**Kick-off: large steering servo for 1/5-scale cars**

Builders of 1/5-scale petrol cars need a quarter-scale radio-control steering servo, both for new cars and as a spare. We plan 50,000 a year.

**Performance at 6 V**
- 1.96 N m (20 kg cm) at stall, which is 78 N on a 25 mm horn. The shaft also takes that 78 N sideways.
- 290°/s.
- 0.65 N m lasting. If the steering jams, it gives full torque for at least 10 s, then goes on steering at 0.65 N m.
- 90° each way for pulses of 0.5 to 2.5 ms at 50 Hz.
- It runs on 4.8 to 6 V from the receiver and draws at most 3 A.

**Fit in the car**
- The body passes through a 60 × 31 mm opening in the radio plate. One end of the opening has a 10 × 10 mm notch for the lead.
- Four 4.9 mm bush holes on 63 × 19.6 mm, open to the ends through 3.9 mm slots.
- At most 50 mm below the plate's top face, 21 mm above it and 85 mm long overall, without the lead.
- The horn has 17 teeth on 8.2 mm and a self-tapping screw. The receiver takes a keyed three-way plug at 2.54 mm pitch.
- At most 140 g.

**Use**
- Dust, petrol and oil film, engine vibration, up to 60 °C.
- A worn output gear can be changed at the bench with hand tools.
- Type and torque can be read from above when it is fitted.

We assemble in house and have a toolroom and plastics presses. Our suppliers cover die casting, machining, sheet metal, gears, powder metal, rubber, print, electronics, motors and standard hardware.

**Design reasoning**

**What the steering asks of motor and ratio**

A brushed motor of 21 × 25 mm fits across the 31 mm opening. It runs free at 12,000 rpm and gives 12.5 mN m at the 2.7 A that reach it. I allow 0.92 efficiency per gear stage, so 0.72 over four.

- Torque needs a ratio of at least 1.96 / (0.0125 × 0.72) = 218.
- Speed allows at most 12,000 × 6 / 290 = 248.

I take 224:1. That gives 2.0 N m at stall and 321°/s free, before friction.

**Getting 224:1 through a 60 × 31 mm opening**

The motor stands upright at one end and the output shaft at the other, 29.5 mm apart. The gear room between the side walls is about 26.5 mm wide.

| Choice | Alternative | Why it loses |
|---|---|---|
| Four spur stages | Three | The output wheel, 25 mm over its tips, allows only 2.3:1 in the last stage. The other two would need about 9.9:1 each. With 9 teeth of module 0.4 that is an 89-tooth wheel, 35.6 mm across. |
| Gears stacked on two pins | One axis per stage | In a row the axes span 13 + 13 + 13 + 16.5 = 55.5 mm. With half the output wheel and half the motor that is 78.5 mm. |
| Second gear on its own pin, on a hood over the motor pinion | Second gear on a longer motor shaft | The shaft would spin at 12,000 rpm inside a gear that turns at about 520, and the motor's bushes would take the tooth load. |
| Output gear and shaft as one plastic moulding | The same shape in steel | About 4 cm³ weighs 5 g in nylon and 31 g in steel. The servo would go from 125 to about 150 g. |

**Teeth, stage by stage**

The force is the torque at stall over the pitch radius. At the output that is 1.96 N m / 11.5 mm = 170 N. Bending stress at the root is roughly three to four times force / (face × module).

| Stage | Teeth | Module | Face, mm | Force, N | F/(b·m), MPa | Pinion / wheel |
|---|---|---|---|---|---|---|
| 1 | 9:56 | 0.4 | 2 | 7 | 9 | brass / PBT-GF30 |
| 2 | 11:41 | 0.5 | 3.6 | 23 | 13 | PBT-GF30 / PA6-GF30 |
| 3 | 10:42 | 0.5 | 3.8 | 88 | 46 | bronze / sintered steel |
| 4 | 10:23 | 1 | 9.5 | 170 | 18 | sintered steel / PA6-GF30 |

Glass-filled plastic bears about 105 MPa. Stage 3 would put some 140 MPa into a plastic pinion, so both its gears are metal. In stage 4 the wide, coarse teeth bring the plastic wheel down to an estimated 56 MPa. Its teeth have a 25° pressure angle and are thickened at the expense of the steel ones.

**Two pins and a hood**

The middle pin carries the first and third gears. At stall the third gear's two tooth forces push the same way, 170 + 88 = 258 N. The pin is held in the deck and in the roof, 21 mm apart. The deck end takes 87 N, so the bending stress is 87 × 11.5 / 2.65 = 378 MPa at 3 mm diameter. A 2 mm pin would see 1,270 MPa.

The second gear is a bell that turns over the hood. Its 2 mm pin is pressed into the hood's top, and the motor pinion runs underneath, open to the first gear on one side.

**Output shaft, side load and stops**

Two ball bearings carry the shaft with their centres 14.65 mm apart. The upper one, 10 × 15 × 4, sits in the roof and passes over the spline. The lower one, 8 × 12 × 3.5, sits inside the gear on a hollow pedestal, so it adds no height.

With 78 N at the spline's tip and 188 N at the teeth (170 / cos 25°), the worst sums are about 160 N above and 195 N below. Outer rings are pressed in by 0.03 mm and inner rings slide by 0.03 mm, so the case opens by hand.

A lug on the gear meets two ribs under the roof at 93° each way. At stall it pushes with 1.96 N m / 8.9 mm = 220 N, so each rib is braced to a screw post.

**Reading the angle and limiting the current**

A 270° potentiometer hangs under the deck on the output axis. Its shaft rises through the pedestal to a coupler in the output gear. A sensor geared from the side would add backlash to the reading.

One 1 mm board lies above the cover, with the motor's terminals soldered straight into it. A shunt reads the motor current. The controller allows full stall for 15 s, then folds back to 0.9 A: 0.9 / 2.7 × 1.96 = 0.65 N m. Before a reversal its software, not yet written, must short the motor's terminals until the motor stands, so the braking current doesn't come from the receiver. Three 22 AWG wires leave through a rubber strain relief at the output end, where the plate has its notch. The sensor's wires end in a keyed plug, and no wire crosses a moving joint.

**Pieces and how they are made**

At 50,000 a year, moulds and press dies pay for themselves.

| Piece | Material | Process and what it asks |
|---|---|---|
| Top case, middle case, bottom cover | PA6-GF30 | Injection moulded; drafted walls, stepped lips at the seams |
| Output gear, second gear | PA6-GF30 | Injection moulded; even walls, teeth in the same mould half as the shaft or bore |
| First gear | PBT-GF30 | Injection moulded, bore reamed; takes up little water, so its fit on the pin holds |
| Coupler | acetal | Injection moulded |
| Third gear | sintered steel | Pressed, sintered, reamed, oil-filled; no undercuts |
| Second pinion | phosphor bronze | Turned, knurled, reamed, hobbed |
| Motor pinion | brass C360 | Turned, reamed, hobbed |
| Strain relief | NBR | Compression moulded; stands petrol and oil |
| Label | PET | Printed on the underside of clear film, away from petrol and oil; die cut, self-adhesive |
| Control board | FR4 | Etched, all parts on the top side |

Bought parts are the motor, potentiometer, two bearings, two hardened pins, connectors, wires and screws.

**Building and opening it**

1. The motor with its pinion goes up into the middle case. A peg fixes its polarity and two M2 screws hold it.
2. The first gear slides under the hood, then both pins are pressed in.
3. The second gear, the output gear and the third gear drop in, greased.
4. The top case goes on with its bearing.
5. The potentiometer is pushed into the coupler from below, which centres it before its screws are tightened.
6. The board, strain relief and cover follow. Eight 2.2 × 45 screws from below clamp all three case sections.

To change the output gear, take out the eight screws, lift off the top case, then the third gear, then the output gear. The first gear stays until its pin is pulled.

**Check against the brief**

The new motor asked for below is not in the model that follows. It holds up the release, because a longer one changes the case; the controller's software must be ready before the first delivery.

| Target | Verdict |
|---|---|
| 1.96 N m at 6 V | To be tested: 2.0 calculated, a margin of 2 to 3 % that rests on the assumed efficiency. Missed at 60 °C by calculation: 40 K × 0.39 % per K adds 16 % to the winding's resistance and leaves about 1.7 N m, or 1.6 with ferrite magnets 8 % weaker, so the new motor must give its 12.5 mN m when that hot, at about 2.9 A |
| 78 N sideways | To be tested, with the bearings' static ratings |
| 290°/s | To be tested: 321 free, before friction |
| Jam, then 0.65 N m | Missed by calculation: 10 s at 2.7 A and 6 V give 162 J / (30 g × 0.45 J/g K) = 12 K even if the whole motor shares the heat, which takes over 4 % off the torque and leaves about 1.9 N m. The motor needs a winding of lower resistance but the same torque per ampere, with the controller holding its stall current at 2.7 A, or 2.9 A at 60 °C; that may make it longer and use some of the 5 mm left below the plate. Still to be tested: ferrite magnets weaken by about 0.2 % per K, so the same 12 K can use up the 2 to 3 % margin even at a steady 2.7 A; the circuit allows for 15 s; the controller's software is still to be written. For the lasting 0.65 N m, 0.9 A heats the winding with 0.9² × 2.1 Ω = 1.7 W; how hot that makes it in the closed case at 60 °C must be worked out |
| 90° each way on 0.5 to 2.5 ms | Travel met, stops at 93°; pulse response waits for the software |
| 4.8 to 6 V, 3 A | To be tested: 2.7 A at stall on 6 V, 2.9 A with the new motor at 60 °C, but driving the motor back from full speed would briefly draw up to twice that, so the controller must first brake it to rest, which costs a moment at each reversal; at 4.8 V stall torque falls to about 1.6 N m |
| Opening 60 × 31, notch 10 × 10 | Met: 59.2 × 30.2 at the widest, just above the cover; the strain relief reaches 7.7 mm into the notch |
| Bush holes, horn, plug | Met: 4.9 mm holes on 63 × 19.6 mm with 3.9 mm slots; 17 teeth on 8.2 mm with a pilot hole for the screw; keyed three-way plug at 2.54 mm |
| 50 below, 21 above, 85 long | Met: 45, 18.6 and 73.2 mm |
| 140 g | To be weighed: 125 g estimated |
| Dust, fuel, vibration, 60 °C | To be tested |
| Gear change at the bench | Met: the spare comes with its lower bearing and coupler pressed in, so the change needs no press |
| Readable type and torque | Not shown yet: the print of the label on the roof isn't in the model and must be drawn before release. It is to read STEERING / SERVO in 2 mm letters and 20 kg cm in 2.5 mm ones, white on blue. The longest line takes about 14.5 of the 18 mm, and three lines with 1 mm gaps take 2 + 2 + 2.5 + 2 = 8.5 of the 11.6 mm |
| 50,000 a year | The processes suit it, but the hours on presses and at assembly must still be added up |

Weak spots, of which the first two stay open:
- The seams have lips but no gasket, so the servo is not waterproof. If dust or fuel gets in during the tests, the seams need a gasket and the shaft a seal.
- Repeated full stalls or hard kerb blows will wear the plastic output teeth. Their margin falls to an estimated 1.4 when hot, so the car needs a sprung horn. The builders must be asked whether they fit one; if not, the output teeth must be made stronger.
- Free play at the horn adds up to about 1° by estimate.
- The motor must be unsoldered to change the board.

design.py (build123d, millimetres) builds the pieces and their assembly, and ends with product, the parts list, where each made piece names the folder of its shop programs. Its other words: bodies: what moves as one, the first standing still; joins: how the copies of a body hold; joints: a tree, each at 0 in the pose drawn; stops: copies that meet at the end of a range; couples: gears, screws, belts and cables; cables: drawn only; order: each copy with the way it comes from, and how far; show: about six seconds of the product at work; yearly: how many are made in a year; spec: the ratings, loads, sizes and flows of such a product; drives: what moves each axis; tools: tool points with their payload. Part 1 of 2:

FILE: design.py
"""Steering servo: 20 kg cm, quarter-scale case, four spur stages of 224:1."""
import math
from collections import namedtuple

from build123d import *

# Case. Its three sections share one origin, under the middle of the base.
LENGTH, WIDTH, HEIGHT = 59, 30, 57
BOW_R, CORNER_R = 28, 2.5
COVER_H, SEAM_Z = 4.7, 34.6
SEAM_V, ROOF_CHAMFER, ROOF_BLEND, BASE_R = 0.25, 1, 0.6, 1.3
SPLIT_X, SPLIT_STEP = 23.7, 0.1  # the mould's seam under each tab, where the ends step in
DRAFT, CORE_DRAFT = 0.5, 0.8
SLOPE, CORE_SLOPE = math.tan(math.radians(DRAFT)), math.tan(math.radians(CORE_DRAFT))
WALL, RIM_WALL, ROOF_T, FLOOR_T = 1.7, 1.4, 1.8, 1.6
SKIRT, LIP_PLAY, TOP_LIP, BOTTOM_LIP = 0.8, 0.1, 1.2, 1  # stepped lips locate the sections
RIB_T, LEAD_IN, INSIDE_R, SHUT_OFF_DRAFT = 1.1, 0.3, 0.5, 3

# Mounting tabs: four open holes on 63 x 19.6
TAB_SPAN, TAB_Z, TAB_T, TAB_R, TAB_EDGE = 71, 45, 4.5, 3, 0.2
MOUNT_X, MOUNT_Y, MOUNT_D, SLOT_W = 63, 19.6, 4.9, 3.9
TAB_POCKET, TAB_POCKETS = (4, 11.2), [(side * 31.9, 0) for side in (-1, 1)]  # cored from below
RIB_Y = WIDTH / 2 - WALL + 0.5  # ribs end inside the side walls
SEAM_INSET = (TAB_Z - SEAM_Z) * CORE_SLOPE
BASE_INSET = SEAM_INSET - (SEAM_Z - COVER_H) * SLOPE

# Roof
PANEL_X0, PANEL_X1, PANEL_W, PANEL_NOSE_R, PANEL_H = -20.5, -2, 27.7, 12.7, 0.4
BOSS_STEPS = [(20.3, 1.2), (17.2, 1.7)]  # diameter, height over the roof
SHAFT_HOLE_D, EDGE_R = 9.1, 0.2
LABEL_X, LABEL_L, LABEL_W, LABEL_T, LABEL_R = 13.4, 11.6, 18, 0.2, 0.5
FRAME_L, FRAME_W, FRAME_R, FRAME_GAP = 14, 21, 1, 0.2
DIMPLE_D, DIMPLE_DEPTH = 2.2, 0.1

# Case screws, in the corners and in the waists between the gears
SCREW_XS, SCREW_Y = (-23.5, -6.3, 9.3, 23.5), 12.3
SCREWS = [(x, side * SCREW_Y) for x in SCREW_XS for side in (-1, 1)]
RELIEF_W, RELIEF_H = 4.7, 1.2
HEAD_SEAT_D, HEAD_SEAT_Z = 4.4, 2.1
TAPPING_D, TAPPING_HEAD_D, TAPPING_HEAD_H, TAPPING_POINT, CASE_SCREW_L = 2.2, 4.2, 1.8, 1.7, 45
POST_D, CLEAR_D, MOUTH_D, PILOT_D, COVER_BOSS_D = 4.3, 2.4, 2.5, 1.75, 7.6
PILOT_Z0, PILOT_Z1, POST_WAIST_Z = 40.5, 52.5, 20

# Gear train. Pinions are shifted outward, wheels inward; shift, addenda and the thinning for backlash are in modules.
# The output's plastic teeth are coarse, of 25 degrees, and thickened at the cost of the steel ones.
# Root stress at stall, pinion and wheel: the glass-filled plastics bear 105 MPa or more, the metals 400
Stage = namedtuple("Stage", "module pinion wheel angle pinion_addendum wheel_addendum shift pinion_thin wheel_thin")
STAGE_1 = Stage(0.4, 9, 56, 20, 0.9, 1, 0.5, 0.05, 0.15)  # 7 N: brass 24 MPa, plastic 34
STAGE_2 = Stage(0.5, 11, 41, 20, 0.95, 0.95, 0.35, 0.15, 0.05)  # 23 N: plastic 35 MPa, plastic 46
STAGE_3 = Stage(0.5, 10, 42, 20, 0.95, 0.95, 0.4, 0.04, 0.04)  # 88 N: bronze 136 MPa, steel 171
STAGE_4 = Stage(1, 10, 23, 25, 1, 1, 0, 0.12, -0.06)  # 170 N: steel 76 MPa, plastic 56
DEDENDUM = 1.25
OUTPUT_X = -15
MIDDLE_X = OUTPUT_X + STAGE_4.module * (STAGE_4.pinion + STAGE_4.wheel) / 2
MOTOR_X = MIDDLE_X + STAGE_1.module * (STAGE_1.pinion + STAGE_1.wheel) / 2

# Fits, on the diameter; the core pins of seats and sockets are ground to size after the first shots.
# Each bearing is pressed into its housing by the outer ring and slides onto its journal, so no force passes the balls
BEARING_PRESS, BEARING_SLIP = 0.03, 0.03
PIN_PRESS, PIN_SLIP = 0.02, 0.02  # in the deck, in the roof
BOSS_SLIP, PEG_PLAY = 0.02, 0.2  # the motor's boss sets the first mesh, the peg only clocks it
SEAT_PLAY, CRUSH = 0.1, 0.1  # round the coupler; over the coupler's ribs
RUN_PLAY, END_FLOAT, GREASE_GAP = 0.03, 0.25, 0.1

# Deck
DECK_Z, DECK_T = 29.8, 1.8
DECK_TOP = DECK_Z + DECK_T
PEDESTAL_D, PEDESTAL_BORE, STOUT_RIB_T, PEDESTAL_RIB_H, DECK_RIB_H = 9.3, 5, 1.4, 4.6, 3
JOURNAL_L = 3.2  # shorter than its bearing, which leaves room for the gate marks on its end
POT_SEAT_D, MOTOR_SCREW_HOLE = 6.3, 2.4
HOOD_D, HOOD_H, HOOD_ROOF, HOOD_BOSS_D, HOOD_BOSS_H, HOOD_GAP, HOOD_OVERHANG = 9, 5.2, 1.4, 5.6, 3.8, 0.3, 0.25
THRUST_PAD_D, THRUST_PAD_H, PIN_BOSS, PIN_BOSS_H, CROSS_RIB_H = 6.4, 0.3, (7, 4.7), 3.6, 4.2
LEDGE_XS, LEDGE_Y, LEDGE_T, LEDGE_GAP = (OUTPUT_X, MIDDLE_X, 16.4), 11.4, 1.2, 0.15
POT_BOSS_D, POT_BOSS_H = 4.6, 6.2

# Gear pins, shut in between deck and roof. At stall the middle one carries 260 N, at under 450 MPa, and bows by less than RUN_PLAY within gear 3
MIDDLE_PIN_D, MIDDLE_PIN_L, MOTOR_PIN_D, MOTOR_PIN_L = 3, 28, 2, 18
PIN_TOP, PIN_FLOAT = 55.6, 0.3

# Compound gears, reamed and greased, each from its own underside
GEAR_1_Z, GEAR_1_H, GEAR_1_FACE = DECK_TOP + THRUST_PAD_H, 6.6, 2
HUB_STEP, HUB_D, GEAR_1_DISH, GEAR_1_HUB_D, GEAR_1_RIM_D = 0.2, 5.2, 0.3, 7.6, 18
GEAR_2_Z, GEAR_2_H, GEAR_2_FACE = 34.6, 13.3, 3.6
BELL_BORE, BELL_WALL, GEAR_2_HUB_D, GEAR_2_RIM_D = 10, 1.6, 8, 16.2
BELL_DEPTH = DECK_TOP + HOOD_H + HOOD_BOSS_H - GEAR_2_Z
GEAR_3_Z, GEAR_3_H, GEAR_3_FACE = GEAR_1_Z + GEAR_1_H + GREASE_GAP, 14, 3.8
GEAR_3_DISH, GEAR_3_HUB_D, GEAR_3_RIM_D = 0.8, 7, 15.6
MIDDLE_BORE, GEAR_2_BORE = MIDDLE_PIN_D + RUN_PLAY, MOTOR_PIN_D + RUN_PLAY
ROOF_BOSS_Z, ROOF_BOSS_D = GEAR_3_Z + GEAR_3_H + END_FLOAT, 6.2
PINION_Z, PINION_FACE, PINION_BORE, PINION_LEAD_IN = DECK_TOP + 0.1, 3, 1.98, 0.2  # pressed on the 2 mm motor shaft

# Pinion of gear 2, of hard-drawn bronze that runs on the pin; its knurled shank is pressed into the bell up to the teeth
SHANK_D, SHANK_L, SHANK_SEAT_D = 4, 7, 3.97
SECOND_PINION_Z = GEAR_2_Z + GEAR_2_H
SECOND_PINION_FACE = ROOF_BOSS_Z - END_FLOAT - SECOND_PINION_Z

# Output bearings: bore, outside, width, inner ring's outside, outer ring's inside
UPPER_BEARING, LOWER_BEARING = (10, 15, 4, 11.8, 13.5), (8, 12, 3.5, 9.4, 10.9)
UPPER_BEARING_Z, HOUSING_WALL, RING_RELIEF = 53, 1.6, 0.3

# Output gear: 17-tooth spline for 1/5-scale horns
SPLINE_TEETH, SPLINE_D, SPLINE_ROOT_D, SPLINE_TOP, SPLINE_EDGE_R, SPLINE_TAPER = 17, 8.2, 7.6, 63.6, 1.2, 0.15
SPLINE_LOBE = 0.84  # a tooth's share of the pitch
HORN_PILOT_D, HORN_PILOT_MOUTH, CROWN_D, CROWN_DEPTH = 2.1, 0.2, 5.2, 0.15
OUTPUT_Z, OUTPUT_FACE, OUTPUT_WEB, OUTPUT_RIM_D = GEAR_3_Z, 9.5, 1.9, 15.6
STRAIGHT_FACE, END_RELIEF = 8, 0.04  # above 8 mm the teeth are eased by this shift, to leave the mould and to meet gear 3 off their ends
OUTPUT_HUB_D, OUTPUT_GROOVE_D = 14.3, 16.6  # the groove round the lower bearing
SHOULDER_D, SHAFT_CORE_D, HORN_PILOT_DEPTH, OUTPUT_RIBS = 11, 5.4, 8, 6
LUG_W, LUG_R, LUG_H, STOP_T, STOP_GAP, STOP_PLAY = 3, 10.1, 3.4, 1.8, 0.4, 0.02
STOP_Y = UPPER_BEARING[1] / 2 + LEAD_IN  # the upper bearing passes between the stops
TRAVEL = 93  # each way to the stops; the controller commands 90, so the motor never runs into them

# Potentiometer and its coupler
POT_D, POT_H, POT_EAR_Y, POT_EAR_W, POT_EAR_T, POT_SCREW_L = 12, 6, 8.5, 4.6, 0.8, 8
POT_BUSH_D, POT_BUSH_H, POT_SHAFT_D, POT_FLATS, POT_FLAT_Z, POT_SHAFT_H = 6, 4, 4, 2.6, 12.2, 15
POT_LUG_X, POT_LUG_L = 4.5, 3
COUPLER_D, COUPLER_W, COUPLER_H, COUPLER_RIB_R, COUPLER_RIB_PITCH = 7, 6, 2.4, 0.5, 2
COUPLER_Z = DECK_Z + POT_SHAFT_H - COUPLER_H

# Servo motor in a round can, with two M2 holes in its front
MOTOR_D, MOTOR_L, MOTOR_CAP, MOTOR_BOSS_D, MOTOR_BOSS_H = 21, 25, 5, 6.1, 1.5
MOTOR_SHAFT_D, MOTOR_SHAFT_L, MOTOR_SCREW_Y, MOTOR_SCREW_D, MOTOR_SCREW_L = 2, 5.1, 7, 2, 4
MOTOR_SEAT_D = MOTOR_BOSS_D + BOSS_SLIP
MOTOR_SCREW_HEAD = (4, 1.6)
MOTOR_TAB_Y, MOTOR_TAB_W, MOTOR_TAB_T, MOTOR_TAB_L = 7, 2, 0.4, 2.6
MOTOR_KEY_X, MOTOR_KEY_D, MOTOR_KEY_H = 7, 2, 1.6  # a hole in its front takes a peg of the deck, which fixes its turn and polarity

# Control board
BOARD_Z, BOARD_T, BOARD_GAP, BOARD_NOTCH_D, BOARD_BOSS_HOLE = COVER_H - BOTTOM_LIP, 1, 0.25, 5, 7
BOARD_END_X, BOARD_END_W = -25.8, 10.6
PITCH, WIRE_HOLE_D, MOTOR_TAB_SLOT = 2.54, 1.1, (3, 1.2)
LEAD_PADS = [(-14, k * PITCH) for k in (1, 0, -1)]  # signal, supply, ground
MOTOR_PADS = [(MOTOR_X, side * MOTOR_TAB_Y) for side in (1, -1)]
TRIM_PAD, TRIM_HOLE_D = (-16.2, 4.4), 0.5  # plated through, so that a probe reaches it from below

# Keyed connector of the potentiometer: JST ZH, 3 ways at 1.5
SOCKET_X, SOCKET_Y, ZH_PITCH, ZH_HOLE_D = -13.5, 9.6, 1.5, 0.73
ZH_BODY, ZH_OFFSET, ZH_H, ZH_FLOOR, ZH_MATED_H = (6, 3.5), -0.45, 4.5, 1, 5.6
ZH_ROOM, ZH_KEY, ZH_PIN_D, ZH_PIN_L, ZH_TAIL = (4.8, 2), (1.2, 2.3), 0.5, 3.5, 2.7
ZH_WAYS = [(k * ZH_PITCH, 0) for k in (-1, 0, 1)]  # 4 V, wiper, ground
SOCKET_PADS = [(SOCKET_X + x, SOCKET_Y) for x, _ in ZH_WAYS]

# Strain relief and lead
LEAD_Z, WIRE_D = 6.8, 1.5
LEAD_RUN = [((-50, 0, 7.4), 182, 0), ((-60, -3.7, 6.7), 215, -0.1), ((-71, -11.4, 5.2), 215, -0.12), ((-87, -34, 2), 270, -0.06)]  # point, heading, rise
LEAD_BEND_R, SENSOR_BEND_R, SENSOR_LOOP_Y = 5, 2.5, -8
BOOT_X, BOOT_L, BOOT_TIP, BOOT_ROOT, BOOT_R = -29.7, 8, (6, 2.8), (8.2, 5.2), 0.5
NOTCH, NECK_L, FLANGE, FLANGE_T = (7.1, 2 * (LEAD_Z - COVER_H)), 2.2, (9.4, 5.8), 1.2
NECK_SQUEEZE, LEAD_GRIP = 0.3, 0.2  # together they squeeze the rubber by 16 %
FUNNEL = 0.6  # leads the wires in
PLUG_X, PLUG_Y, PLUG_L, PLUG_W, PLUG_H, SENSOR_WIRE_D = -72, -52, 14, 7.9, 2.7, 0.8

UP = (Align.CENTER, Align.CENTER, Align.MIN)
DOWN = (Align.CENTER, Align.CENTER, Align.MAX)


def above(z, x=0):
    """A sketch plane that looks up."""
    return Plane((x, 0, z), x_dir=(1, 0, 0), z_dir=(0, 0, 1))


def below(z, x=0):
    """A sketch plane that looks down."""
    return Plane((x, 0, z), x_dir=(1, 0, 0), z_dir=(0, 0, -1))


def discs(plane, d, places=((0, 0),)):
    with BuildSketch(plane) as sketch:
        with Locations(*places):
            Circle(d / 2)
    return sketch.sketch


def bars(plane, length, width, places=((0, 0),), radius=0):
    with BuildSketch(plane) as sketch:
        with Locations(*places):
            RectangleRounded(length, width, radius) if radius else Rectangle(length, width)
    return sketch.sketch


def lead_ins(plane, d, places=((0, 0),), size=LEAD_IN):
    """Cutters for the chamfered mouths of holes that run into the plane's normal."""
    with BuildPart() as cutter:
        with Locations(plane), Locations(*places):
            Cone(d / 2 + size, d / 2 - size, 2 * size, align=UP)
    return cutter.part


def case_outline(plane, inset):
    """Flat sides and bowed ends, moved in by inset."""
    y, r, centre = WIDTH / 2 - inset, BOW_R - inset, LENGTH / 2 - BOW_R
    x = centre + math.sqrt(r * r - y * y)
    with BuildSketch(plane) as sketch:
        with BuildLine():
            ThreePointArc((x, -y), (centre + r, 0), (x, y))
            Line((x, y), (-x, y))
            ThreePointArc((-x, y), (-centre - r, 0), (-x, -y))
            Line((-x, -y), (x, -y))
        make_face()
        fillet(sketch.vertices(), CORNER_R - inset)
    return sketch.sketch


def room(plane, inset, depth, post_d=POST_D):
    """The drafted room inside the wall, round the screw posts."""
    with BuildPart() as hollow:
        extrude(case_outline(plane, inset), depth, taper=CORE_DRAFT)
        with Locations(plane), Locations(*SCREWS):
            Cone(post_d / 2, post_d / 2 + depth * SLOPE, depth, align=UP, mode=Mode.SUBTRACT)
        floor = hollow.faces().sort_by(Axis(plane.origin, plane.z_dir))[-1]
        fillet(floor.edges() + hollow.edges().filter_by(lambda e: e.bounding_box().size.Z > depth - 0.01), INSIDE_R)
    return hollow.part


def recess(plane, outside, inside, depth, taper=1):
    """A drafted groove between a rim and a hub, with rounded corners in its floor; without a hub, a pocket."""
    lean = depth * math.tan(math.radians(taper))
    with BuildPart() as hollow:
        with Locations(plane):
            Cone(outside / 2, outside / 2 - lean, depth, align=UP)
            if inside:
                Cone(inside / 2, inside / 2 + lean, depth, align=UP, mode=Mode.SUBTRACT)
        fillet(hollow.faces().sort_by(Axis(plane.origin, plane.z_dir))[-1].edges(), INSIDE_R)
    return hollow.part


def polar(r, angle):
    return r * math.cos(angle), r * math.sin(angle)


def tip_radius(stage, teeth, shift):
    addendum = stage.pinion_addendum if teeth == stage.pinion else stage.wheel_addendum
    return stage.module * (teeth / 2 + addendum + shift)


def gear_outline(plane, stage, teeth, shift, thin, turn=0):
    """Involute teeth whose fully rounded roots run tangent into the flanks; the first tooth lies at the angle turn."""
    alpha, step = math.radians(stage.angle), 2 * math.pi / teeth
    base, tip = stage.module * teeth / 2 * math.cos(alpha), tip_radius(stage, teeth, shift)
    root = stage.module * (teeth / 2 + shift - DEDENDUM)
    involute = lambda a: math.tan(a) - a
    half = lambda r: (math.pi / 2 + 2 * shift * math.tan(alpha) - thin) / teeth + involute(alpha) - involute(math.acos(base / r))
    root_r = 0
    for _ in range(20):  # the largest circle that lies in the gap, on the root circle
        centre = max(base, root + root_r)
        root_r = base * (step / 2 - half(centre))
    foot = math.hypot(base, max(0, math.sqrt(centre ** 2 - base ** 2) - root_r))
    radii = [foot + (tip - foot) * f for f in (0, 0.15, 0.4, 0.7, 1)]
    with BuildSketch(plane) as sketch:
        with BuildLine():
            for k in range(teeth):
                a = math.radians(turn) + k * step
                Spline([polar(r, a - half(r)) for r in radii])
                ThreePointArc(polar(tip, a - half(tip)), polar(tip, a), polar(tip, a + half(tip)))
                Spline([polar(r, a + half(r)) for r in reversed(radii)])
                ThreePointArc(polar(foot, a + half(foot)), polar(root, a + step / 2), polar(foot, a + step - half(foot)))
        make_face()
    return sketch.sketch


def pinion_outline(plane, stage, turn=0):
    return gear_outline(plane, stage, stage.pinion, stage.shift, stage.pinion_thin, turn)


def moulded_pinion(plane, stage, length):
    """Pinion teeth whose free ends are chamfered to slide into mesh."""
    with BuildPart() as pinion:
        extrude(discs(plane, 2 * tip_radius(stage, stage.pinion, stage.shift) + LEAD_IN), length)
        chamfer(pinion.edges().group_by(Axis.Z)[-1], 1.5 * LEAD_IN)
        extrude(pinion_outline(plane, stage), length, mode=Mode.INTERSECT)
    return pinion.part


def wheel_outline(plane, stage, relief=0):
    return gear_outline(plane, stage, stage.wheel, -stage.shift - relief, stage.wheel_thin)


def slip_journal(plane, bearing, length):
    """A moulded journal onto which the bore of a bearing slides."""
    with BuildPart() as journal:
        extrude(discs(plane, bearing[0] - BEARING_SLIP), length)
        chamfer(journal.edges().group_by(Axis.Z)[-1], LEAD_IN)
    return journal.part


def ring(plane, bore, outside):
    with BuildSketch(plane) as sketch:
        Circle(outside / 2)
        Circle(bore / 2, mode=Mode.SUBTRACT)
    return sketch.sketch


def end_stop():  # a rib that the lug meets, and a brace that takes its 215 N to a screw post
    plane, high = below(HEIGHT - ROOF_T, OUTPUT_X), HEIGHT - ROOF_T - (OUTPUT_Z + OUTPUT_FACE + STOP_GAP)
    x, turn = (LUG_W + STOP_T) / 2 - high * SLOPE + STOP_PLAY, 90 - TRAVEL
    foot, post = Vector(x, (STOP_Y + LUG_R) / 2).rotate(Axis.Z, turn), Vector(SCREW_XS[1] - OUTPUT_X, SCREW_Y)
    brace = post - foot
    with BuildPart() as stop:
        with BuildSketch(plane):
            with Locations(Vector(x, (STOP_Y + RIB_Y) / 2).rotate(Axis.Z, turn)):
                Rectangle(STOP_T, RIB_Y - STOP_Y, rotation=turn)
        extrude(amount=high, taper=DRAFT)
        with BuildSketch(plane):
            with Locations((foot + post) / 2):
                Rectangle(brace.length, STOP_T, rotation=math.degrees(math.atan2(brace.Y, brace.X)))
        extrude(amount=high, taper=DRAFT)
    return stop.part


def make_top_case():
    ceiling, seat_top = HEIGHT - ROOF_T, UPPER_BEARING_Z + UPPER_BEARING[2]
    with BuildPart() as tabs:
        extrude(bars(above(TAB_Z), TAB_SPAN, WIDTH, radius=TAB_R), TAB_T, taper=DRAFT)
        for side in (-1, 1):
            with BuildSketch(below(TAB_Z + TAB_T)):
                with Locations(*[(side * MOUNT_X / 2, y) for y in (-MOUNT_Y / 2, MOUNT_Y / 2)]):
                    Circle(MOUNT_D / 2)
                    with Locations((side * MOUNT_D / 2, 0)):
                        Rectangle(MOUNT_D, SLOT_W)
            extrude(amount=TAB_T + 1, taper=DRAFT, mode=Mode.SUBTRACT)
        chamfer(tabs.faces().sort_by(Axis.Z)[-1].edges(), TAB_EDGE)
        extrude(bars(above(TAB_Z), *TAB_POCKET, TAB_POCKETS, 2 * INSIDE_R), TAB_T - ROOF_T, taper=1, mode=Mode.SUBTRACT)
    with BuildPart() as skirt:
        extrude(case_outline(below(TAB_Z), 0), TAB_Z - SEAM_Z, taper=CORE_DRAFT)
        chamfer(skirt.edges().group_by(Axis.Z)[0], SEAM_V)
        extrude(bars(below(TAB_Z), 2 * SPLIT_X, 2 * WIDTH), TAB_Z - SEAM_Z, taper=CORE_DRAFT, mode=Mode.INTERSECT)
    with BuildPart() as ends:
        extrude(case_outline(below(TAB_Z), SPLIT_STEP), TAB_Z - SEAM_Z, taper=CORE_DRAFT)
        chamfer(ends.edges().group_by(Axis.Z)[0], SEAM_V)
    with BuildPart() as trim:  # roof panel, label frame and shaft boss, their edges rounded
        with BuildSketch(above(HEIGHT)):
            with Locations(((PANEL_X0 + PANEL_X1) / 2, 0)):
                Rectangle(PANEL_X1 - PANEL_X0, PANEL_W)
            with Locations((OUTPUT_X, 0)):
                Circle(PANEL_NOSE_R)
            with Locations((LABEL_X, 0)):
                RectangleRounded(FRAME_L, FRAME_W, FRAME_R)
                RectangleRounded(LABEL_L + 2 * FRAME_GAP, LABEL_W + 2 * FRAME_GAP, LABEL_R, mode=Mode.SUBTRACT)
        extrude(amount=PANEL_H)
        fillet(trim.edges().group_by(Axis.Z)[-1], EDGE_R)
        for d, high in BOSS_STEPS:
            extrude(discs(above(HEIGHT, OUTPUT_X), d), high, taper=DRAFT)
            fillet(trim.edges().group_by(Axis.Z)[-1], EDGE_R)
    with BuildPart() as case:
        extrude(case_outline(above(TAB_Z), 0), HEIGHT - TAB_Z, taper=DRAFT)
        chamfer(case.edges().group_by(Axis.Z)[-1], ROOF_CHAMFER)
        fillet(case.edges().group_by(Axis.Z)[-3], ROOF_BLEND)
        add([skirt.part, ends.part, tabs.part, trim.part])
        extrude(discs(below(HEIGHT), DIMPLE_D, [(SCREW_XS[0], -SCREW_Y)]), DIMPLE_DEPTH, mode=Mode.SUBTRACT)
        # gear chamber and the rebate for the lip
        add(room(above(SEAM_Z), SEAM_INSET + RIM_WALL, ceiling - SEAM_Z), mode=Mode.SUBTRACT)
        extrude(case_outline(above(SEAM_Z), SEAM_INSET + SKIRT), TOP_LIP, taper=DRAFT, mode=Mode.SUBTRACT)
        # bearing housing, pin bosses, roof ribs and the two stops
        housing_d = UPPER_BEARING[1] + 2 * HOUSING_WALL
        extrude(discs(below(ceiling, OUTPUT_X), housing_d), ceiling - UPPER_BEARING_Z, taper=DRAFT)
        extrude(discs(below(ceiling), ROOF_BOSS_D, [(MIDDLE_X, 0), (MOTOR_X, 0)]), ceiling - ROOF_BOSS_Z, taper=DRAFT)
        rib_h = ceiling - ROOF_BOSS_Z - STOP_GAP
        extrude(bars(below(ceiling), LENGTH - WALL, RIB_T), rib_h, taper=DRAFT)
        extrude(bars(below(ceiling), RIB_T, 2 * RIB_Y, [(MIDDLE_X, 0), (MOTOR_X, 0)]), rib_h, taper=DRAFT)
        add([end_stop(), end_stop().mirror(Plane.XZ)])
        # seat for a 6700 bearing, relieved over its inner ring
        extrude(discs(below(seat_top, OUTPUT_X), UPPER_BEARING[1] - BEARING_PRESS), seat_top - UPPER_BEARING_Z, mode=Mode.SUBTRACT)
        add(lead_ins(above(UPPER_BEARING_Z, OUTPUT_X), UPPER_BEARING[1]), mode=Mode.SUBTRACT)
        extrude(discs(above(seat_top, OUTPUT_X), UPPER_BEARING[4]), RING_RELIEF, mode=Mode.SUBTRACT)
        extrude(discs(above(seat_top, OUTPUT_X), SHAFT_HOLE_D), HEIGHT + BOSS_STEPS[-1][1] - seat_top, taper=DRAFT, mode=Mode.SUBTRACT)
        fillet(case.faces().sort_by(Axis.Z)[-1].inner_wires()[0].edges(), EDGE_R)
        # pin sockets and screw holes
        for x, d in ((MIDDLE_X, MIDDLE_PIN_D), (MOTOR_X, MOTOR_PIN_D)):
            extrude(discs(above(ROOF_BOSS_Z, x), d + PIN_SLIP), PIN_TOP + PIN_FLOAT - ROOF_BOSS_Z, mode=Mode.SUBTRACT)
            add(lead_ins(above(ROOF_BOSS_Z, x), d), mode=Mode.SUBTRACT)
        extrude(discs(above(SEAM_Z), MOUTH_D, SCREWS), PILOT_Z0 - SEAM_Z, taper=DRAFT, mode=Mode.SUBTRACT)
        extrude(discs(above(PILOT_Z0), PILOT_D, SCREWS), PILOT_Z1 - PILOT_Z0, taper=DRAFT, mode=Mode.SUBTRACT)
        add(lead_ins(above(PILOT_Z0), PILOT_D, SCREWS, 0.25), mode=Mode.SUBTRACT)
    return case.part


def hood_room():
    """The room of the motor's boss and pinion, in the deck and under the hood."""
    with BuildPart() as hollow:
        extrude(discs(above(DECK_Z, MOTOR_X), MOTOR_SEAT_D), DECK_T)
        extrude(discs(above(DECK_TOP, MOTOR_X), MOTOR_SEAT_D), HOOD_H - HOOD_ROOF, taper=SHUT_OFF_DRAFT)
    return hollow.part


def make_middle_case():
    lip_top, journal_top = SEAM_Z + TOP_LIP, OUTPUT_Z + JOURNAL_L
    pot_screws = [(OUTPUT_X, side * POT_EAR_Y) for side in (-1, 1)]
    sweep_r, high = tip_radius(STAGE_1, STAGE_1.wheel, -STAGE_1.shift), HOOD_H + HOOD_BOSS_H
    with BuildPart() as hood:  # carries the pin of gear 2 over the motor pinion; gear 1 slides in under its boss
        for z, d, top, gap in ((0, HOOD_D, HOOD_H, HOOD_GAP), (HOOD_H - HOOD_ROOF, HOOD_BOSS_D, high, -HOOD_OVERHANG)):
            extrude(discs(above(DECK_TOP + z, MOTOR_X), d), top - z, taper=1)
            with Locations((MIDDLE_X, 0, DECK_TOP)):
                Cone(sweep_r + gap, sweep_r + gap + high * SLOPE, high, align=UP, rotation=(0, 0, 180), mode=Mode.SUBTRACT)
    with BuildPart() as peg:
        extrude(discs(above(0), MOTOR_KEY_D - PEG_PLAY), MOTOR_KEY_H)
        chamfer(peg.edges().group_by(Axis.Z)[-1], LEAD_IN)
    with BuildPart() as case:
        extrude(case_outline(above(COVER_H), BASE_INSET), SEAM_Z - COVER_H, taper=DRAFT)
        chamfer(case.edges().group_by(Axis.Z)[0] + case.edges().group_by(Axis.Z)[-1], SEAM_V)
        # lips, motor chamber and gear tray
        extrude(case_outline(above(SEAM_Z), SEAM_INSET + SKIRT + LIP_PLAY), TOP_LIP, taper=SHUT_OFF_DRAFT)
        extrude(case_outline(below(COVER_H), BASE_INSET + SKIRT + LIP_PLAY), BOTTOM_LIP, taper=SHUT_OFF_DRAFT)
        add(room(above(BOARD_Z), BASE_INSET + WALL, DECK_Z - BOARD_Z), mode=Mode.SUBTRACT)
        add(room(below(lip_top), SEAM_INSET + WALL, lip_top - DECK_TOP), mode=Mode.SUBTRACT)
        # ledges that keep the board down, and a cross rib under the middle pin
        ledges = [(x, side * (LEDGE_Y + RIB_Y) / 2) for x in LEDGE_XS for side in (-1, 1)]
        extrude(bars(below(DECK_Z), LEDGE_T, RIB_Y - LEDGE_Y, ledges), DECK_Z - BOARD_Z - BOARD_T - LEDGE_GAP, taper=DRAFT)
        extrude(bars(below(DECK_Z, MIDDLE_X), RIB_T, 2 * RIB_Y), CROSS_RIB_H, taper=DRAFT)
        with BuildSketch(below(DECK_Z, MIDDLE_X)):
            SlotOverall(*PIN_BOSS, rotation=90)
        extrude(amount=PIN_BOSS_H, taper=DRAFT)
        extrude(discs(above(DECK_TOP, MIDDLE_X), THRUST_PAD_D), THRUST_PAD_H)
        # pedestal with the journal of an MR128 bearing, braced by ribs and the potentiometer's bosses
        extrude(discs(above(DECK_TOP, OUTPUT_X), PEDESTAL_D), OUTPUT_Z - DECK_TOP, taper=DRAFT)
        add(slip_journal(above(OUTPUT_Z, OUTPUT_X), LOWER_BEARING, JOURNAL_L))
        extrude(discs(above(DECK_TOP), POT_BOSS_D, pot_screws), POT_BOSS_H, taper=DRAFT)
        extrude(bars(above(DECK_TOP, OUTPUT_X), STOUT_RIB_T, 2 * POT_EAR_Y), PEDESTAL_RIB_H, taper=DRAFT)
        extrude(bars(above(DECK_TOP, OUTPUT_X), RIB_T, 2 * RIB_Y), DECK_RIB_H, taper=DRAFT)
        rib_l = LENGTH / 2 + OUTPUT_X - WALL + 0.3
        extrude(bars(above(DECK_TOP, OUTPUT_X - rib_l / 2), rib_l, RIB_T), DECK_RIB_H, taper=DRAFT)
        extrude(discs(above(DECK_Z, OUTPUT_X), POT_SEAT_D), POT_BUSH_H + LEAD_IN, taper=DRAFT, mode=Mode.SUBTRACT)
        extrude(discs(above(DECK_Z, OUTPUT_X), PEDESTAL_BORE), journal_top - DECK_Z, taper=DRAFT, mode=Mode.SUBTRACT)
        extrude(discs(above(DECK_Z), PILOT_D, pot_screws), DECK_T + POT_BOSS_H, taper=DRAFT, mode=Mode.SUBTRACT)
        add(lead_ins(above(DECK_Z, OUTPUT_X), POT_SEAT_D), mode=Mode.SUBTRACT)
        add(lead_ins(above(DECK_Z), PILOT_D, pot_screws), mode=Mode.SUBTRACT)
        # motor seat with its peg, and pin sockets
        with Locations(below(DECK_Z, MOTOR_X + MOTOR_KEY_X)):
            add(peg.part)
        add(hood.part)
        add(hood_room(), mode=Mode.SUBTRACT)
        add(lead_ins(above(DECK_Z, MOTOR_X), MOTOR_SEAT_D), mode=Mode.SUBTRACT)
        motor_screws = [(0, side * MOTOR_SCREW_Y) for side in (-1, 1)]
        extrude(discs(above(DECK_Z, MOTOR_X), MOTOR_SCREW_HOLE, motor_screws), DECK_T, mode=Mode.SUBTRACT)
        for x, d, length, mouth, size in ((MIDDLE_X, MIDDLE_PIN_D, MIDDLE_PIN_L, GEAR_1_Z, LEAD_IN), (MOTOR_X, MOTOR_PIN_D, MOTOR_PIN_L, GEAR_2_Z + BELL_DEPTH, LEAD_IN / 2)):
            extrude(discs(below(mouth, x), d - PIN_PRESS), mouth - PIN_TOP + length, mode=Mode.SUBTRACT)
            add(lead_ins(below(mouth, x), d, size=size), mode=Mode.SUBTRACT)
        # screw holes, cored from both ends
        extrude(discs(above(BOARD_Z), CLEAR_D + 2 * (POST_WAIST_Z - BOARD_Z) * SLOPE, SCREWS), POST_WAIST_Z - BOARD_Z, taper=DRAFT, mode=Mode.SUBTRACT)
        extrude(discs(below(lip_top), CLEAR_D + 2 * (lip_top - POST_WAIST_Z) * SLOPE, SCREWS), lip_top - POST_WAIST_Z, taper=DRAFT, mode=Mode.SUBTRACT)
        # notch for the strain relief
        extrude(bars(above(BOARD_Z, -LENGTH / 2), 6, NOTCH[0]), COVER_H + NOTCH[1] - BOARD_Z, taper=DRAFT, mode=Mode.SUBTRACT)
    return case.part


def make_bottom_cover():
    with BuildPart() as cover:
        extrude(case_outline(below(COVER_H), BASE_INSET), COVER_H, taper=DRAFT)
        fillet(cover.edges().group_by(Axis.Z)[0], BASE_R)
        chamfer(cover.edges().group_by(Axis.Z)[-1], SEAM_V)
        # rebate and pan; the board lies on the screw bosses
        extrude(case_outline(below(COVER_H), BASE_INSET + SKIRT), BOTTOM_LIP, taper=DRAFT, mode=Mode.SUBTRACT)
        add(room(below(BOARD_Z), BASE_INSET + WALL, BOARD_Z - FLOOR_T, COVER_BOSS_D), mode=Mode.SUBTRACT)
        # open reliefs for the screw heads
        with BuildSketch(above(0)):
            for x, y in SCREWS:
                with Locations((x, y)):
                    Circle(RELIEF_W / 2)
                    with Locations((0, math.copysign(RELIEF_W / 2, y))):
                        Rectangle(RELIEF_W, RELIEF_W)
                    if abs(x) == SCREW_XS[-1]:
                        with Locations((math.copysign(RELIEF_W / 2, x), math.copysign(RELIEF_W / 4, y))):
                            Rectangle(RELIEF_W, 1.5 * RELIEF_W)
        extrude(amount=RELIEF_H, mode=Mode.SUBTRACT)
        extrude(discs(above(RELIEF_H), HEAD_SEAT_D, SCREWS), HEAD_SEAT_Z - RELIEF_H, mode=Mode.SUBTRACT)
        extrude(discs(below(BOARD_Z), MOUTH_D, SCREWS), BOARD_Z - HEAD_SEAT_Z, taper=DRAFT, mode=Mode.SUBTRACT)
    return cover.part


def spline_outline(plane, inset):
    step, root, tip = 2 * math.pi / SPLINE_TEETH, SPLINE_ROOT_D / 2 - inset, SPLINE_D / 2 - inset
    with BuildSketch(plane) as sketch:
        with BuildLine():
            for k in range(SPLINE_TEETH):
                start, end = (k - SPLINE_LOBE / 2) * step, (k + SPLINE_LOBE / 2) * step
                ThreePointArc(polar(root, start), polar(tip, k * step), polar(root, end))
                Line(polar(root, end), polar(root, start + step))
        make_face()
    return sketch.sketch


def flatted(plane, d, flats, turn=0):
    """A round with two flats, which lie along the angle turn."""
    with BuildSketch(plane) as sketch:
        Circle(d / 2)
        Rectangle(2 * d, flats, rotation=turn, mode=Mode.INTERSECT)
    return sketch.sketch


def make_output_gear():
    shoulder, top = UPPER_BEARING_Z - END_FLOAT - OUTPUT_Z, SPLINE_TOP - OUTPUT_Z
    journal_top, seat = shoulder + END_FLOAT + UPPER_BEARING[2], LOWER_BEARING[2]
    web_top, pocket_top = seat + OUTPUT_WEB, COUPLER_Z + COUPLER_H - OUTPUT_Z
    with BuildPart() as spline:
        extrude(discs(above(journal_top), SPLINE_D + 2 * SPLINE_TAPER), top - journal_top)
        fillet(spline.edges().group_by(Axis.Z)[-1], SPLINE_EDGE_R)
        loft([spline_outline(above(journal_top), -SPLINE_TAPER / 2), spline_outline(above(top), SPLINE_TAPER / 2)], ruled=True, mode=Mode.INTERSECT)
    with BuildPart() as gear:
        # rim on a central web with ribs
        extrude(wheel_outline(above(0), STAGE_4), STRAIGHT_FACE)
        loft([wheel_outline(above(STRAIGHT_FACE), STAGE_4), wheel_outline(above(OUTPUT_FACE), STAGE_4, END_RELIEF)], ruled=True)
        add(recess(below(OUTPUT_FACE), OUTPUT_RIM_D, SHOULDER_D, OUTPUT_FACE - web_top, CORE_DRAFT), mode=Mode.SUBTRACT)
        add(recess(above(0), OUTPUT_GROOVE_D, OUTPUT_HUB_D, seat, DRAFT), mode=Mode.SUBTRACT)
        for k in range(OUTPUT_RIBS // 2):
            extrude(bars(below(seat).rotated((0, 0, 360 * k / OUTPUT_RIBS)), OUTPUT_GROOVE_D + 1, STOUT_RIB_T), seat - STOP_GAP, taper=DRAFT)
            extrude(bars(above(web_top).rotated((0, 0, 360 * k / OUTPUT_RIBS)), OUTPUT_RIM_D + 1, STOUT_RIB_T), OUTPUT_FACE - web_top - STOP_GAP, taper=DRAFT)
        # stop lug, shaft and the journal of a 6700 bearing
        extrude(bars(above(web_top, -LUG_R / 2), LUG_R, LUG_W + 2 * SLOPE * (OUTPUT_FACE + STOP_GAP - web_top)), OUTPUT_FACE + LUG_H - web_top, taper=DRAFT)
        with Locations(above(OUTPUT_FACE)):
            Cone(SHOULDER_D / 2, SHOULDER_D / 2 - (shoulder - OUTPUT_FACE) * CORE_SLOPE, shoulder - OUTPUT_FACE, align=UP, rotation=(0, 0, 180))
        add(slip_journal(above(shoulder), UPPER_BEARING, journal_top - shoulder))
        # spline, with the pilot hole of the horn screw
        add(spline.part)
        extrude(discs(below(top), CROWN_D), CROWN_DEPTH, taper=45, mode=Mode.SUBTRACT)
        extrude(discs(below(top), HORN_PILOT_D), HORN_PILOT_DEPTH, taper=CORE_DRAFT, mode=Mode.SUBTRACT)
        add(lead_ins(below(top - CROWN_DEPTH), HORN_PILOT_D, size=HORN_PILOT_MOUTH), mode=Mode.SUBTRACT)
        # seat for an MR128 bearing, coupler pocket and core
        extrude(discs(above(0), LOWER_BEARING[1] - BEARING_PRESS), seat, mode=Mode.SUBTRACT)
        add(lead_ins(above(0), LOWER_BEARING[1]), mode=Mode.SUBTRACT)
        extrude(discs(above(seat), LOWER_BEARING[4]), RING_RELIEF, mode=Mode.SUBTRACT)
        extrude(flatted(above(seat), COUPLER_D - CRUSH, COUPLER_W + SEAT_PLAY, 90), pocket_top - seat, mode=Mode.SUBTRACT)
        extrude(discs(above(pocket_top), SHAFT_CORE_D), top - HORN_PILOT_DEPTH - OUTPUT_WEB - pocket_top, taper=CORE_DRAFT, mode=Mode.SUBTRACT)
    return gear.part


def make_gear_1(bore=MIDDLE_BORE, taper=0):
    wheel_top = HUB_STEP + GEAR_1_FACE
    with BuildPart() as gear:
        extrude(wheel_outline(above(HUB_STEP), STAGE_1), GEAR_1_FACE)
        for plane in (above(HUB_STEP), below(wheel_top)):
            extrude(discs(plane, GEAR_1_RIM_D), GEAR_1_DISH, taper=30, mode=Mode.SUBTRACT)
        extrude(discs(below(HUB_STEP + GEAR_1_DISH), HUB_D), HUB_STEP + GEAR_1_DISH, taper=1)
        extrude(discs(above(wheel_top - GEAR_1_DISH), GEAR_1_HUB_D), GEAR_1_DISH, taper=30)
        add(moulded_pinion(above(wheel_top), STAGE_2, GEAR_1_H - wheel_top))
        extrude(discs(above(0), bore), GEAR_1_H, taper=taper, mode=Mode.SUBTRACT)
        add(lead_ins(above(0), MIDDLE_BORE), mode=Mode.SUBTRACT)
    return gear.part


def make_gear_2(bore=SHANK_SEAT_D, taper=0, lead_in=LEAD_IN):  # a bell over the hood
    bell_d, bell_top = BELL_BORE + 2 * BELL_WALL, BELL_DEPTH + BELL_WALL
    with BuildPart() as gear:
        extrude(wheel_outline(above(0), STAGE_2), GEAR_2_FACE)
        add(recess(below(GEAR_2_FACE), GEAR_2_RIM_D, bell_d, GEAR_2_FACE - BELL_WALL), mode=Mode.SUBTRACT)
        extrude(discs(above(GEAR_2_FACE), bell_d), bell_top - GEAR_2_FACE, taper=1)
        fillet(gear.edges().group_by(Axis.Z)[-1], 2 * INSIDE_R)
        extrude(discs(above(bell_top), GEAR_2_HUB_D), GEAR_2_H - bell_top, taper=1)
        fillet(gear.faces().filter_by(Plane.XY).sort_by(Axis.Z)[-2].inner_wires()[0].edges(), INSIDE_R)
        add(recess(above(0), BELL_BORE, 0, BELL_DEPTH), mode=Mode.SUBTRACT)
        extrude(discs(above(BELL_DEPTH), bore), GEAR_2_H - BELL_DEPTH, taper=taper, mode=Mode.SUBTRACT)
        if lead_in:
            add(lead_ins(below(GEAR_2_H), bore, size=lead_in), mode=Mode.SUBTRACT)
    return gear.part


def make_second_pinion():  # from the underside of its teeth; the shank has a straight knurl
    with BuildPart() as pinion:
        extrude(discs(below(0), SHANK_D), SHANK_L)
        chamfer(pinion.edges().group_by(Axis.Z)[0], LEAD_IN)
        extrude(pinion_outline(above(0), STAGE_3), SECOND_PINION_FACE)
        extrude(discs(above(-SHANK_L), GEAR_2_BORE), SHANK_L + SECOND_PINION_FACE, mode=Mode.SUBTRACT)
        add(lead_ins(above(-SHANK_L), GEAR_2_BORE, size=PINION_LEAD_IN), mode=Mode.SUBTRACT)
    return pinion.part


def make_gear_3(bore=MIDDLE_BORE):  # oil-filled sintered steel, which is its own bearing on the hardened pin
    wheel_top = GEAR_3_H - HUB_STEP
    with BuildPart() as gear:
        extrude(pinion_outline(above(0), STAGE_4, 180 / STAGE_4.pinion), wheel_top - GEAR_3_FACE)
        extrude(wheel_outline(above(wheel_top - GEAR_3_FACE), STAGE_3), GEAR_3_FACE)
        extrude(discs(below(wheel_top), GEAR_3_RIM_D), GEAR_3_DISH, taper=12, mode=Mode.SUBTRACT)
        extrude(discs(above(wheel_top - GEAR_3_DISH), GEAR_3_HUB_D), GEAR_3_DISH + HUB_STEP, taper=12)
        extrude(discs(above(0), bore), GEAR_3_H, mode=Mode.SUBTRACT)
        for plane in (above(0), below(GEAR_3_H)):
            add(lead_ins(plane, MIDDLE_BORE), mode=Mode.SUBTRACT)
    return gear.part


def make_motor_pinion():
    with BuildPart() as pinion:
        extrude(pinion_outline(above(0), STAGE_1), PINION_FACE)
        extrude(discs(above(0), PINION_BORE), PINION_FACE, mode=Mode.SUBTRACT)
        add(lead_ins(above(0), PINION_BORE, size=PINION_LEAD_IN), mode=Mode.SUBTRACT)
    return pinion.part


def make_coupler():  # pressed in on its round ends; crush ribs grip the flats of shaft and pocket, so that the sensor follows without play
    over_ribs = COUPLER_W + SEAT_PLAY + CRUSH
    with BuildPart() as coupler:
        extrude(flatted(above(0), COUPLER_D + CRUSH, over_ribs + CRUSH, 90), COUPLER_H)
        chamfer(coupler.edges().group_by(Axis.Z)[-1], LEAD_IN)
        with BuildSketch():
            add(flatted(Plane.XY, COUPLER_D, COUPLER_W, 90))
            with GridLocations(over_ribs - 2 * COUPLER_RIB_R, COUPLER_RIB_PITCH, 2, 2):
                Circle(COUPLER_RIB_R)
            add(flatted(Plane.XY, POT_SHAFT_D + SEAT_PLAY, POT_FLATS + SEAT_PLAY), mode=Mode.SUBTRACT)
            with GridLocations(COUPLER_RIB_PITCH, POT_FLATS - CRUSH + 2 * COUPLER_RIB_R, 2, 2):
                Circle(COUPLER_RIB_R)
        extrude(amount=COUPLER_H, mode=Mode.INTERSECT)
    return coupler.part


def make_strain_relief():
    """Along z from the root of the boot; the cover squeezes the neck in the notch of the case, and so onto the lead."""
    with BuildPart() as relief:
        loft([bars(above(0), *BOOT_ROOT, radius=BOOT_R), bars(above(BOOT_L), *BOOT_TIP, radius=BOOT_R)])
        extrude(bars(below(0), *(size + NECK_SQUEEZE for size in NOTCH), radius=0.3), NECK_L)
        extrude(bars(below(-NECK_L), *FLANGE, radius=BOOT_R), FLANGE_T)
        with BuildSketch(above(-NECK_L - FLANGE_T)):
            SlotCenterToCenter(2 * WIRE_D, WIRE_D - LEAD_GRIP)
        extrude(amount=BOOT_L + NECK_L + FLANGE_T, mode=Mode.SUBTRACT)
        chamfer(relief.faces().sort_by(Axis.Z)[0].inner_wires()[0].edges(), FUNNEL)
    return relief.part


def make_label():  # the film, without its print
    with BuildPart() as label:
        extrude(bars(above(0), LABEL_L, LABEL_W, radius=LABEL_R), LABEL_T)
    return label.part


def board_outline():
    with BuildSketch() as sketch:
        add(case_outline(Plane.XY, BASE_INSET + WALL + BOARD_GAP))
        with Locations(*SCREWS):
            Circle(BOARD_NOTCH_D / 2, mode=Mode.SUBTRACT)
        with Locations((BOARD_END_X - 3, 0)):
            RectangleRounded(6, BOARD_END_W, 1, mode=Mode.SUBTRACT)
        with Locations((MOTOR_X, 0)):
            Circle(BOARD_BOSS_HOLE / 2, mode=Mode.SUBTRACT)
    return sketch.sketch


def make_control_board():
    with BuildPart() as board:
        extrude(board_outline(), BOARD_T)
        for d, places in ((WIRE_HOLE_D, LEAD_PADS), (ZH_HOLE_D, SOCKET_PADS), (TRIM_HOLE_D, [TRIM_PAD])):
            extrude(discs(above(0), d, places), BOARD_T, mode=Mode.SUBTRACT)
        with BuildSketch():
            with Locations(*MOTOR_PADS):
                SlotOverall(*MOTOR_TAB_SLOT)
        extrude(amount=BOARD_T, mode=Mode.SUBTRACT)
    return board.part


def zh_room(plane):
    """The section of a JST ZH plug, with its key rib."""
    with BuildSketch(plane) as sketch:
        Rectangle(*ZH_ROOM)
        Rectangle(*ZH_KEY, align=(Align.CENTER, Align.MAX))
    return sketch.sketch


def make_sensor_socket():
    with BuildPart() as socket:
        extrude(bars(above(0), *ZH_BODY, [(0, ZH_OFFSET)]), ZH_H)
        extrude(zh_room(above(ZH_FLOOR)), ZH_H, mode=Mode.SUBTRACT)
        extrude(discs(above(-ZH_TAIL), ZH_PIN_D, ZH_WAYS), ZH_TAIL + ZH_PIN_L)
    return socket.part


def make_sensor_plug():  # with its crimped contacts
    with BuildPart() as plug:
        extrude(zh_room(above(ZH_FLOOR)), ZH_H - ZH_FLOOR)
        chamfer(plug.edges().group_by(Axis.Z)[0], LEAD_IN)
        extrude(bars(above(ZH_H), *ZH_BODY, [(0, ZH_OFFSET)]), ZH_MATED_H - ZH_H)
        extrude(discs(above(ZH_FLOOR), ZH_PIN_D, ZH_WAYS), ZH_PIN_L - ZH_FLOOR + LEAD_IN, mode=Mode.SUBTRACT)
        extrude(discs(below(ZH_MATED_H), SENSOR_WIRE_D, ZH_WAYS), ZH_MATED_H - ZH_H, mode=Mode.SUBTRACT)
    return plug.part

def make_motor():
    with BuildPart() as motor:
        Cylinder(MOTOR_D / 2, MOTOR_L - MOTOR_CAP, align=DOWN)
        fillet(motor.edges().group_by(Axis.Z)[-1], 0.9)
        extrude(discs(above(-MOTOR_L), MOTOR_D - 0.8), MOTOR_CAP)
        Cylinder(MOTOR_BOSS_D / 2, MOTOR_BOSS_H, align=UP)
        extrude(discs(below(-MOTOR_L), MOTOR_BOSS_D), MOTOR_BOSS_H)
        extrude(bars(below(-MOTOR_L), MOTOR_TAB_W, MOTOR_TAB_T, [(0, -MOTOR_TAB_Y), (0, MOTOR_TAB_Y)]), MOTOR_TAB_L)
        chamfer(motor.edges().group_by(Axis.Z)[0].filter_by(Axis.Y), MOTOR_TAB_W / 4)
        extrude(discs(below(0, MOTOR_KEY_X), MOTOR_KEY_D), MOTOR_KEY_H + LEAD_IN, mode=Mode.SUBTRACT)
        extrude(discs(above(-MOTOR_L), MOTOR_SHAFT_D + 0.04), MOTOR_L + MOTOR_BOSS_H, mode=Mode.SUBTRACT)
        extrude(discs(below(0), MOTOR_SCREW_D, [(0, -MOTOR_SCREW_Y), (0, MOTOR_SCREW_Y)]), MOTOR_SCREW_L, mode=Mode.SUBTRACT)
    return motor.part


def make_motor_shaft():
    with BuildPart() as shaft:
        extrude(discs(above(-MOTOR_L + 0.1), MOTOR_SHAFT_D), MOTOR_L - 0.1 + MOTOR_SHAFT_L)
        chamfer(shaft.edges().group_by(Axis.Z)[-1], 0.2)
    return shaft.part


def make_potentiometer():
    with BuildPart() as pot:
        Cylinder(POT_D / 2, POT_H, align=DOWN)
        Cylinder(POT_BUSH_D / 2, POT_BUSH_H, align=UP)
        with BuildSketch(below(0)):
            SlotCenterToCenter(2 * POT_EAR_Y, POT_EAR_W, rotation=90)
            with Locations((0, -POT_EAR_Y), (0, POT_EAR_Y)):
                Circle(CLEAR_D / 2, mode=Mode.SUBTRACT)
        extrude(amount=POT_EAR_T)
        extrude(bars(below(-POT_H), 1.4, 0.3, [(k * PITCH, -POT_LUG_X) for k in (-1, 0, 1)]), POT_LUG_L)
        extrude(discs(above(1 - POT_H), POT_SHAFT_D + 0.04), POT_H + POT_BUSH_H, mode=Mode.SUBTRACT)
    return pot.part


def make_potentiometer_shaft():
    with BuildPart() as shaft:
        extrude(discs(above(1.1 - POT_H), POT_SHAFT_D), POT_H - 1.1 + POT_FLAT_Z)
        extrude(flatted(above(POT_FLAT_Z), POT_SHAFT_D, POT_FLATS), POT_SHAFT_H - POT_FLAT_Z)
        chamfer(shaft.edges().group_by(Axis.Z)[-1], LEAD_IN)
    return shaft.part


def make_inner_ring(bearing):
    bore, _, width, shoulder, _ = bearing
    with BuildPart() as inner:
        extrude(ring(above(0), bore, shoulder), width)
    return inner.part


def make_outer_ring(bearing):  # with balls and shields
    _, outside, width, shoulder, land = bearing
    with BuildPart() as outer:
        extrude(ring(above(0), land, outside), width)
        chamfer(outer.edges().filter_by(GeomType.CIRCLE).group_by(SortBy.RADIUS)[-1], 0.15)
        extrude(ring(above(0.2), shoulder + 0.06, land), width - 0.4)
    return outer.part


def make_pin(d, length):
    with BuildPart() as pin:
        Cylinder(d / 2, length, align=DOWN)
        chamfer(pin.edges().filter_by(GeomType.CIRCLE), 0.2)
    return pin.part


def make_pan_screw(d, length, head_d, head_h, point):
    with BuildPart() as screw:
        Cylinder(head_d / 2, head_h, align=UP)
        fillet(screw.edges().group_by(Axis.Z)[-1], 0.4 * head_h)
        Cylinder(d / 2, length - point, align=DOWN)
        extrude(discs(below(point - length), d), point, taper=27)
        for size in ((d, 0.5), (0.5, d)):  # cross recess
            extrude(bars(below(head_h), *size), 0.6 * head_h, mode=Mode.SUBTRACT)
    return screw.part


def make_plug():
    """Keyed three-way servo plug, 2.54 pitch, with its crimped sockets; the wires enter at x = 0"""
    ways = [(k * PITCH, PLUG_H / 2) for k in (-1, 0, 1)]
    with BuildPart() as plug:
        extrude(bars(above(0, PLUG_L / 2), PLUG_L, PLUG_W), PLUG_H)
        extrude(bars(above(0), 0.7 * PLUG_L, 1, [(0.65 * PLUG_L, -PLUG_W / 2 - 0.5)]), 0.8)
        extrude(bars(Plane.YZ, 1.8, 1.8, ways), 2, mode=Mode.SUBTRACT)
        extrude(bars(Plane.YZ.offset(PLUG_L), 0.9, 0.9, ways), -6, mode=Mode.SUBTRACT)
        extrude(bars(below(PLUG_H, PLUG_L / 2), 3, 1.5, [(0, y) for y, _ in ways]), 0.4, mode=Mode.SUBTRACT)
    return plug.part


def lead_wire(k, finish):
    """One wire of the flat lead, from its pad to the plug; k is 1 for signal, 0 for supply, -1 for ground."""
    pad_x, pad_y = LEAD_PADS[1 - k]
    inner_x = BOOT_X + NECK_L + FLANGE_T
    way = [([pad_x, pad_y, BOARD_Z + BOARD_T], [0, 0, 1]), ([pad_x - LEAD_BEND_R, k * (PITCH + WIRE_D) / 2, BOARD_Z + BOARD_T + LEAD_BEND_R], [-1, 0, 0])]
    run = [((inner_x, 0, LEAD_Z), 180, 0), ((BOOT_X - BOOT_L, 0, LEAD_Z), 180, 0), *LEAD_RUN]
    for (x, y, z), heading, rise in run:
        dx, dy = polar(1, math.radians(heading))
        way.append(([x + k * WIRE_D * dy, y - k * WIRE_D * dx, z], [dx, dy, rise]))
    way.append(([PLUG_X + 2, PLUG_Y - k * PITCH, PLUG_H / 2], [1, 0, 0]))
    return {"d": WIRE_D, "finish": finish, "through": [["case", point, direction] for point, direction in way]}


def sensor_wire(k, finish):
    """From a lug of the potentiometer to its plug, in a loop that lets the plug come 24 mm out of the case."""
    (pad_x, pad_y), lug_x, lug_z, r = SOCKET_PADS[k + 1], OUTPUT_X + k * PITCH, DECK_Z - POT_H - POT_LUG_L, SENSOR_BEND_R
    down, out, back = [0, 0, -1], [0, -1, 0], [0, 1, 0]
    way = [([lug_x, POT_LUG_X, lug_z], down), ([lug_x, POT_LUG_X - r, lug_z - r], out), ([lug_x, SENSOR_LOOP_Y, lug_z - r], out),
           ([lug_x, SENSOR_LOOP_Y - r, lug_z - 2 * r], down), ([lug_x, SENSOR_LOOP_Y, lug_z - 3 * r], back),
           ([pad_x, pad_y - r, lug_z - 3 * r], back), ([pad_x, pad_y, lug_z - 4 * r], down), ([pad_x, pad_y, BOARD_Z + BOARD_T + ZH_MATED_H], down)]
    return {"d": SENSOR_WIRE_D, "finish": finish, "through": [["case", point, direction] for point, direction in way]}


if __name__ == "__main__":
    case_screw = make_pan_screw(TAPPING_D, CASE_SCREW_L, TAPPING_HEAD_D, TAPPING_HEAD_H, TAPPING_POINT)
    pot_screw = make_pan_screw(TAPPING_D, POT_SCREW_L, TAPPING_HEAD_D, TAPPING_HEAD_H, TAPPING_POINT)
    motor_screw = make_pan_screw(MOTOR_SCREW_D, MOTOR_SCREW_L, *MOTOR_SCREW_HEAD, LEAD_IN)
    assembly = Compound(children=[
        Location((0, 0, 0)) * make_middle_case(),  # Middle case-1
        Location((0, 0, 0)) * make_top_case(),  # Top case-1
        Location((0, 0, 0)) * make_bottom_cover(),  # Bottom cover-1
        Location((LABEL_X, 0, HEIGHT)) * make_label(),  # Label-1
        Plane((BOOT_X, 0, LEAD_Z), x_dir=(0, 1, 0), z_dir=(-1, 0, 0)).location * make_strain_relief(),  # Strain relief-1
        Location((OUTPUT_X, 0, OUTPUT_Z)) * make_output_gear(),  # Output gear-1
        Location((MIDDLE_X, 0, GEAR_3_Z)) * make_gear_3(),  # Third gear-1
        Location((MOTOR_X, 0, GEAR_2_Z)) * make_gear_2(),  # Second gear-1
        Location((MOTOR_X, 0, SECOND_PINION_Z), (0, 0, 180 / STAGE_3.pinion)) * make_second_pinion(),  # Second pinion-1
        Location((MIDDLE_X, 0, GEAR_1_Z)) * make_gear_1(),  # First gear-1
        Location((MOTOR_X, 0, PINION_Z)) * make_motor_pinion(),  # Motor pinion-1
        Location((MIDDLE_X, 0, PIN_TOP)) * make_pin(MIDDLE_PIN_D, MIDDLE_PIN_L),  # Middle pin-1
        Location((MOTOR_X, 0, PIN_TOP)) * make_pin(MOTOR_PIN_D, MOTOR_PIN_L),  # Hood pin-1
        Location((OUTPUT_X, 0, UPPER_BEARING_Z)) * make_inner_ring(UPPER_BEARING),  # Upper bearing inner ring-1
        Location((OUTPUT_X, 0, UPPER_BEARING_Z)) * make_outer_ring(UPPER_BEARING),  # Upper bearing outer ring-1
        Location((OUTPUT_X, 0, OUTPUT_Z)) * make_inner_ring(LOWER_BEARING),  # Lower bearing inner ring-1
        Location((OUTPUT_X, 0, OUTPUT_Z)) * make_outer_ring(LOWER_BEARING),  # Lower bearing outer ring-1
        Location((MOTOR_X, 0, DECK_Z)) * make_motor(),  # Motor-1
        Location((MOTOR_X, 0, DECK_Z)) * make_motor_shaft(),  # Motor shaft-1
        Location((OUTPUT_X, 0, DECK_Z)) * make_potentiometer(),  # Potentiometer-1
        Location((OUTPUT_X, 0, DECK_Z)) * make_potentiometer_shaft(),  # Potentiometer shaft-1
        Location((OUTPUT_X, 0, COUPLER_Z)) * make_coupler(),  # Coupler-1
        Location((0, 0, BOARD_Z)) * make_control_board(),  # Control board-1
        Location((SOCKET_X, SOCKET_Y, BOARD_Z + BOARD_T)) * make_sensor_socket(),  # Sensor socket-1
        Location((SOCKET_X, SOCKET_Y, BOARD_Z + BOARD_T)) * make_sensor_plug(),  # Sensor plug-1
        Location((PLUG_X, PLUG_Y, 0)) * make_plug(),  # Plug-1
        *[Location((x, y, HEAD_SEAT_Z), (180, 0, 0)) * case_screw for x, y in SCREWS],  # Case screw
        *[Location((OUTPUT_X, side * POT_EAR_Y, DECK_Z - POT_EAR_T), (180, 0, 0)) * pot_screw for side in (-1, 1)],  # Potentiometer screw
        *[Location((MOTOR_X, side * MOTOR_SCREW_Y, DECK_TOP)) * motor_screw for side in (-1, 1)],  # Motor screw
    ])

MOTOR = "brushed DC motor 21 x 25, 6 V, 12000 rpm, 13 mN m and 2.8 A at stall"
POTENTIOMETER = "servo potentiometer 12 mm, 5k linear, 270 degrees, with its 3-wire lead"
BEARING_6700, BEARING_MR128 = "ball bearing 6700ZZ 10 x 15 x 4", "ball bearing MR128ZZ 8 x 12 x 3.5"
STALL_TORQUE = 1.96  # N m: 20 kg cm; 12.5 mN m at the 2.7 A that reach the motor x ratio 224 x efficiency 0.72 gives 2.0
Z = [0, 0, 1]

product = {
    "name": "Steering servo, 20 kg cm",
    "yearly": 50000,
    "pieces": {
        "Top case": {"folder": "top_case", "material": "PA6-GF30", "finish": "black plastic"},
        "Middle case": {"folder": "middle_case", "material": "PA6-GF30", "finish": "black plastic"},
        "Bottom cover": {"folder": "bottom_cover", "material": "PA6-GF30", "finish": "black plastic"},
        "Label": {"folder": "label", "material": "PET", "finish": "#1f4fb8 plastic"},
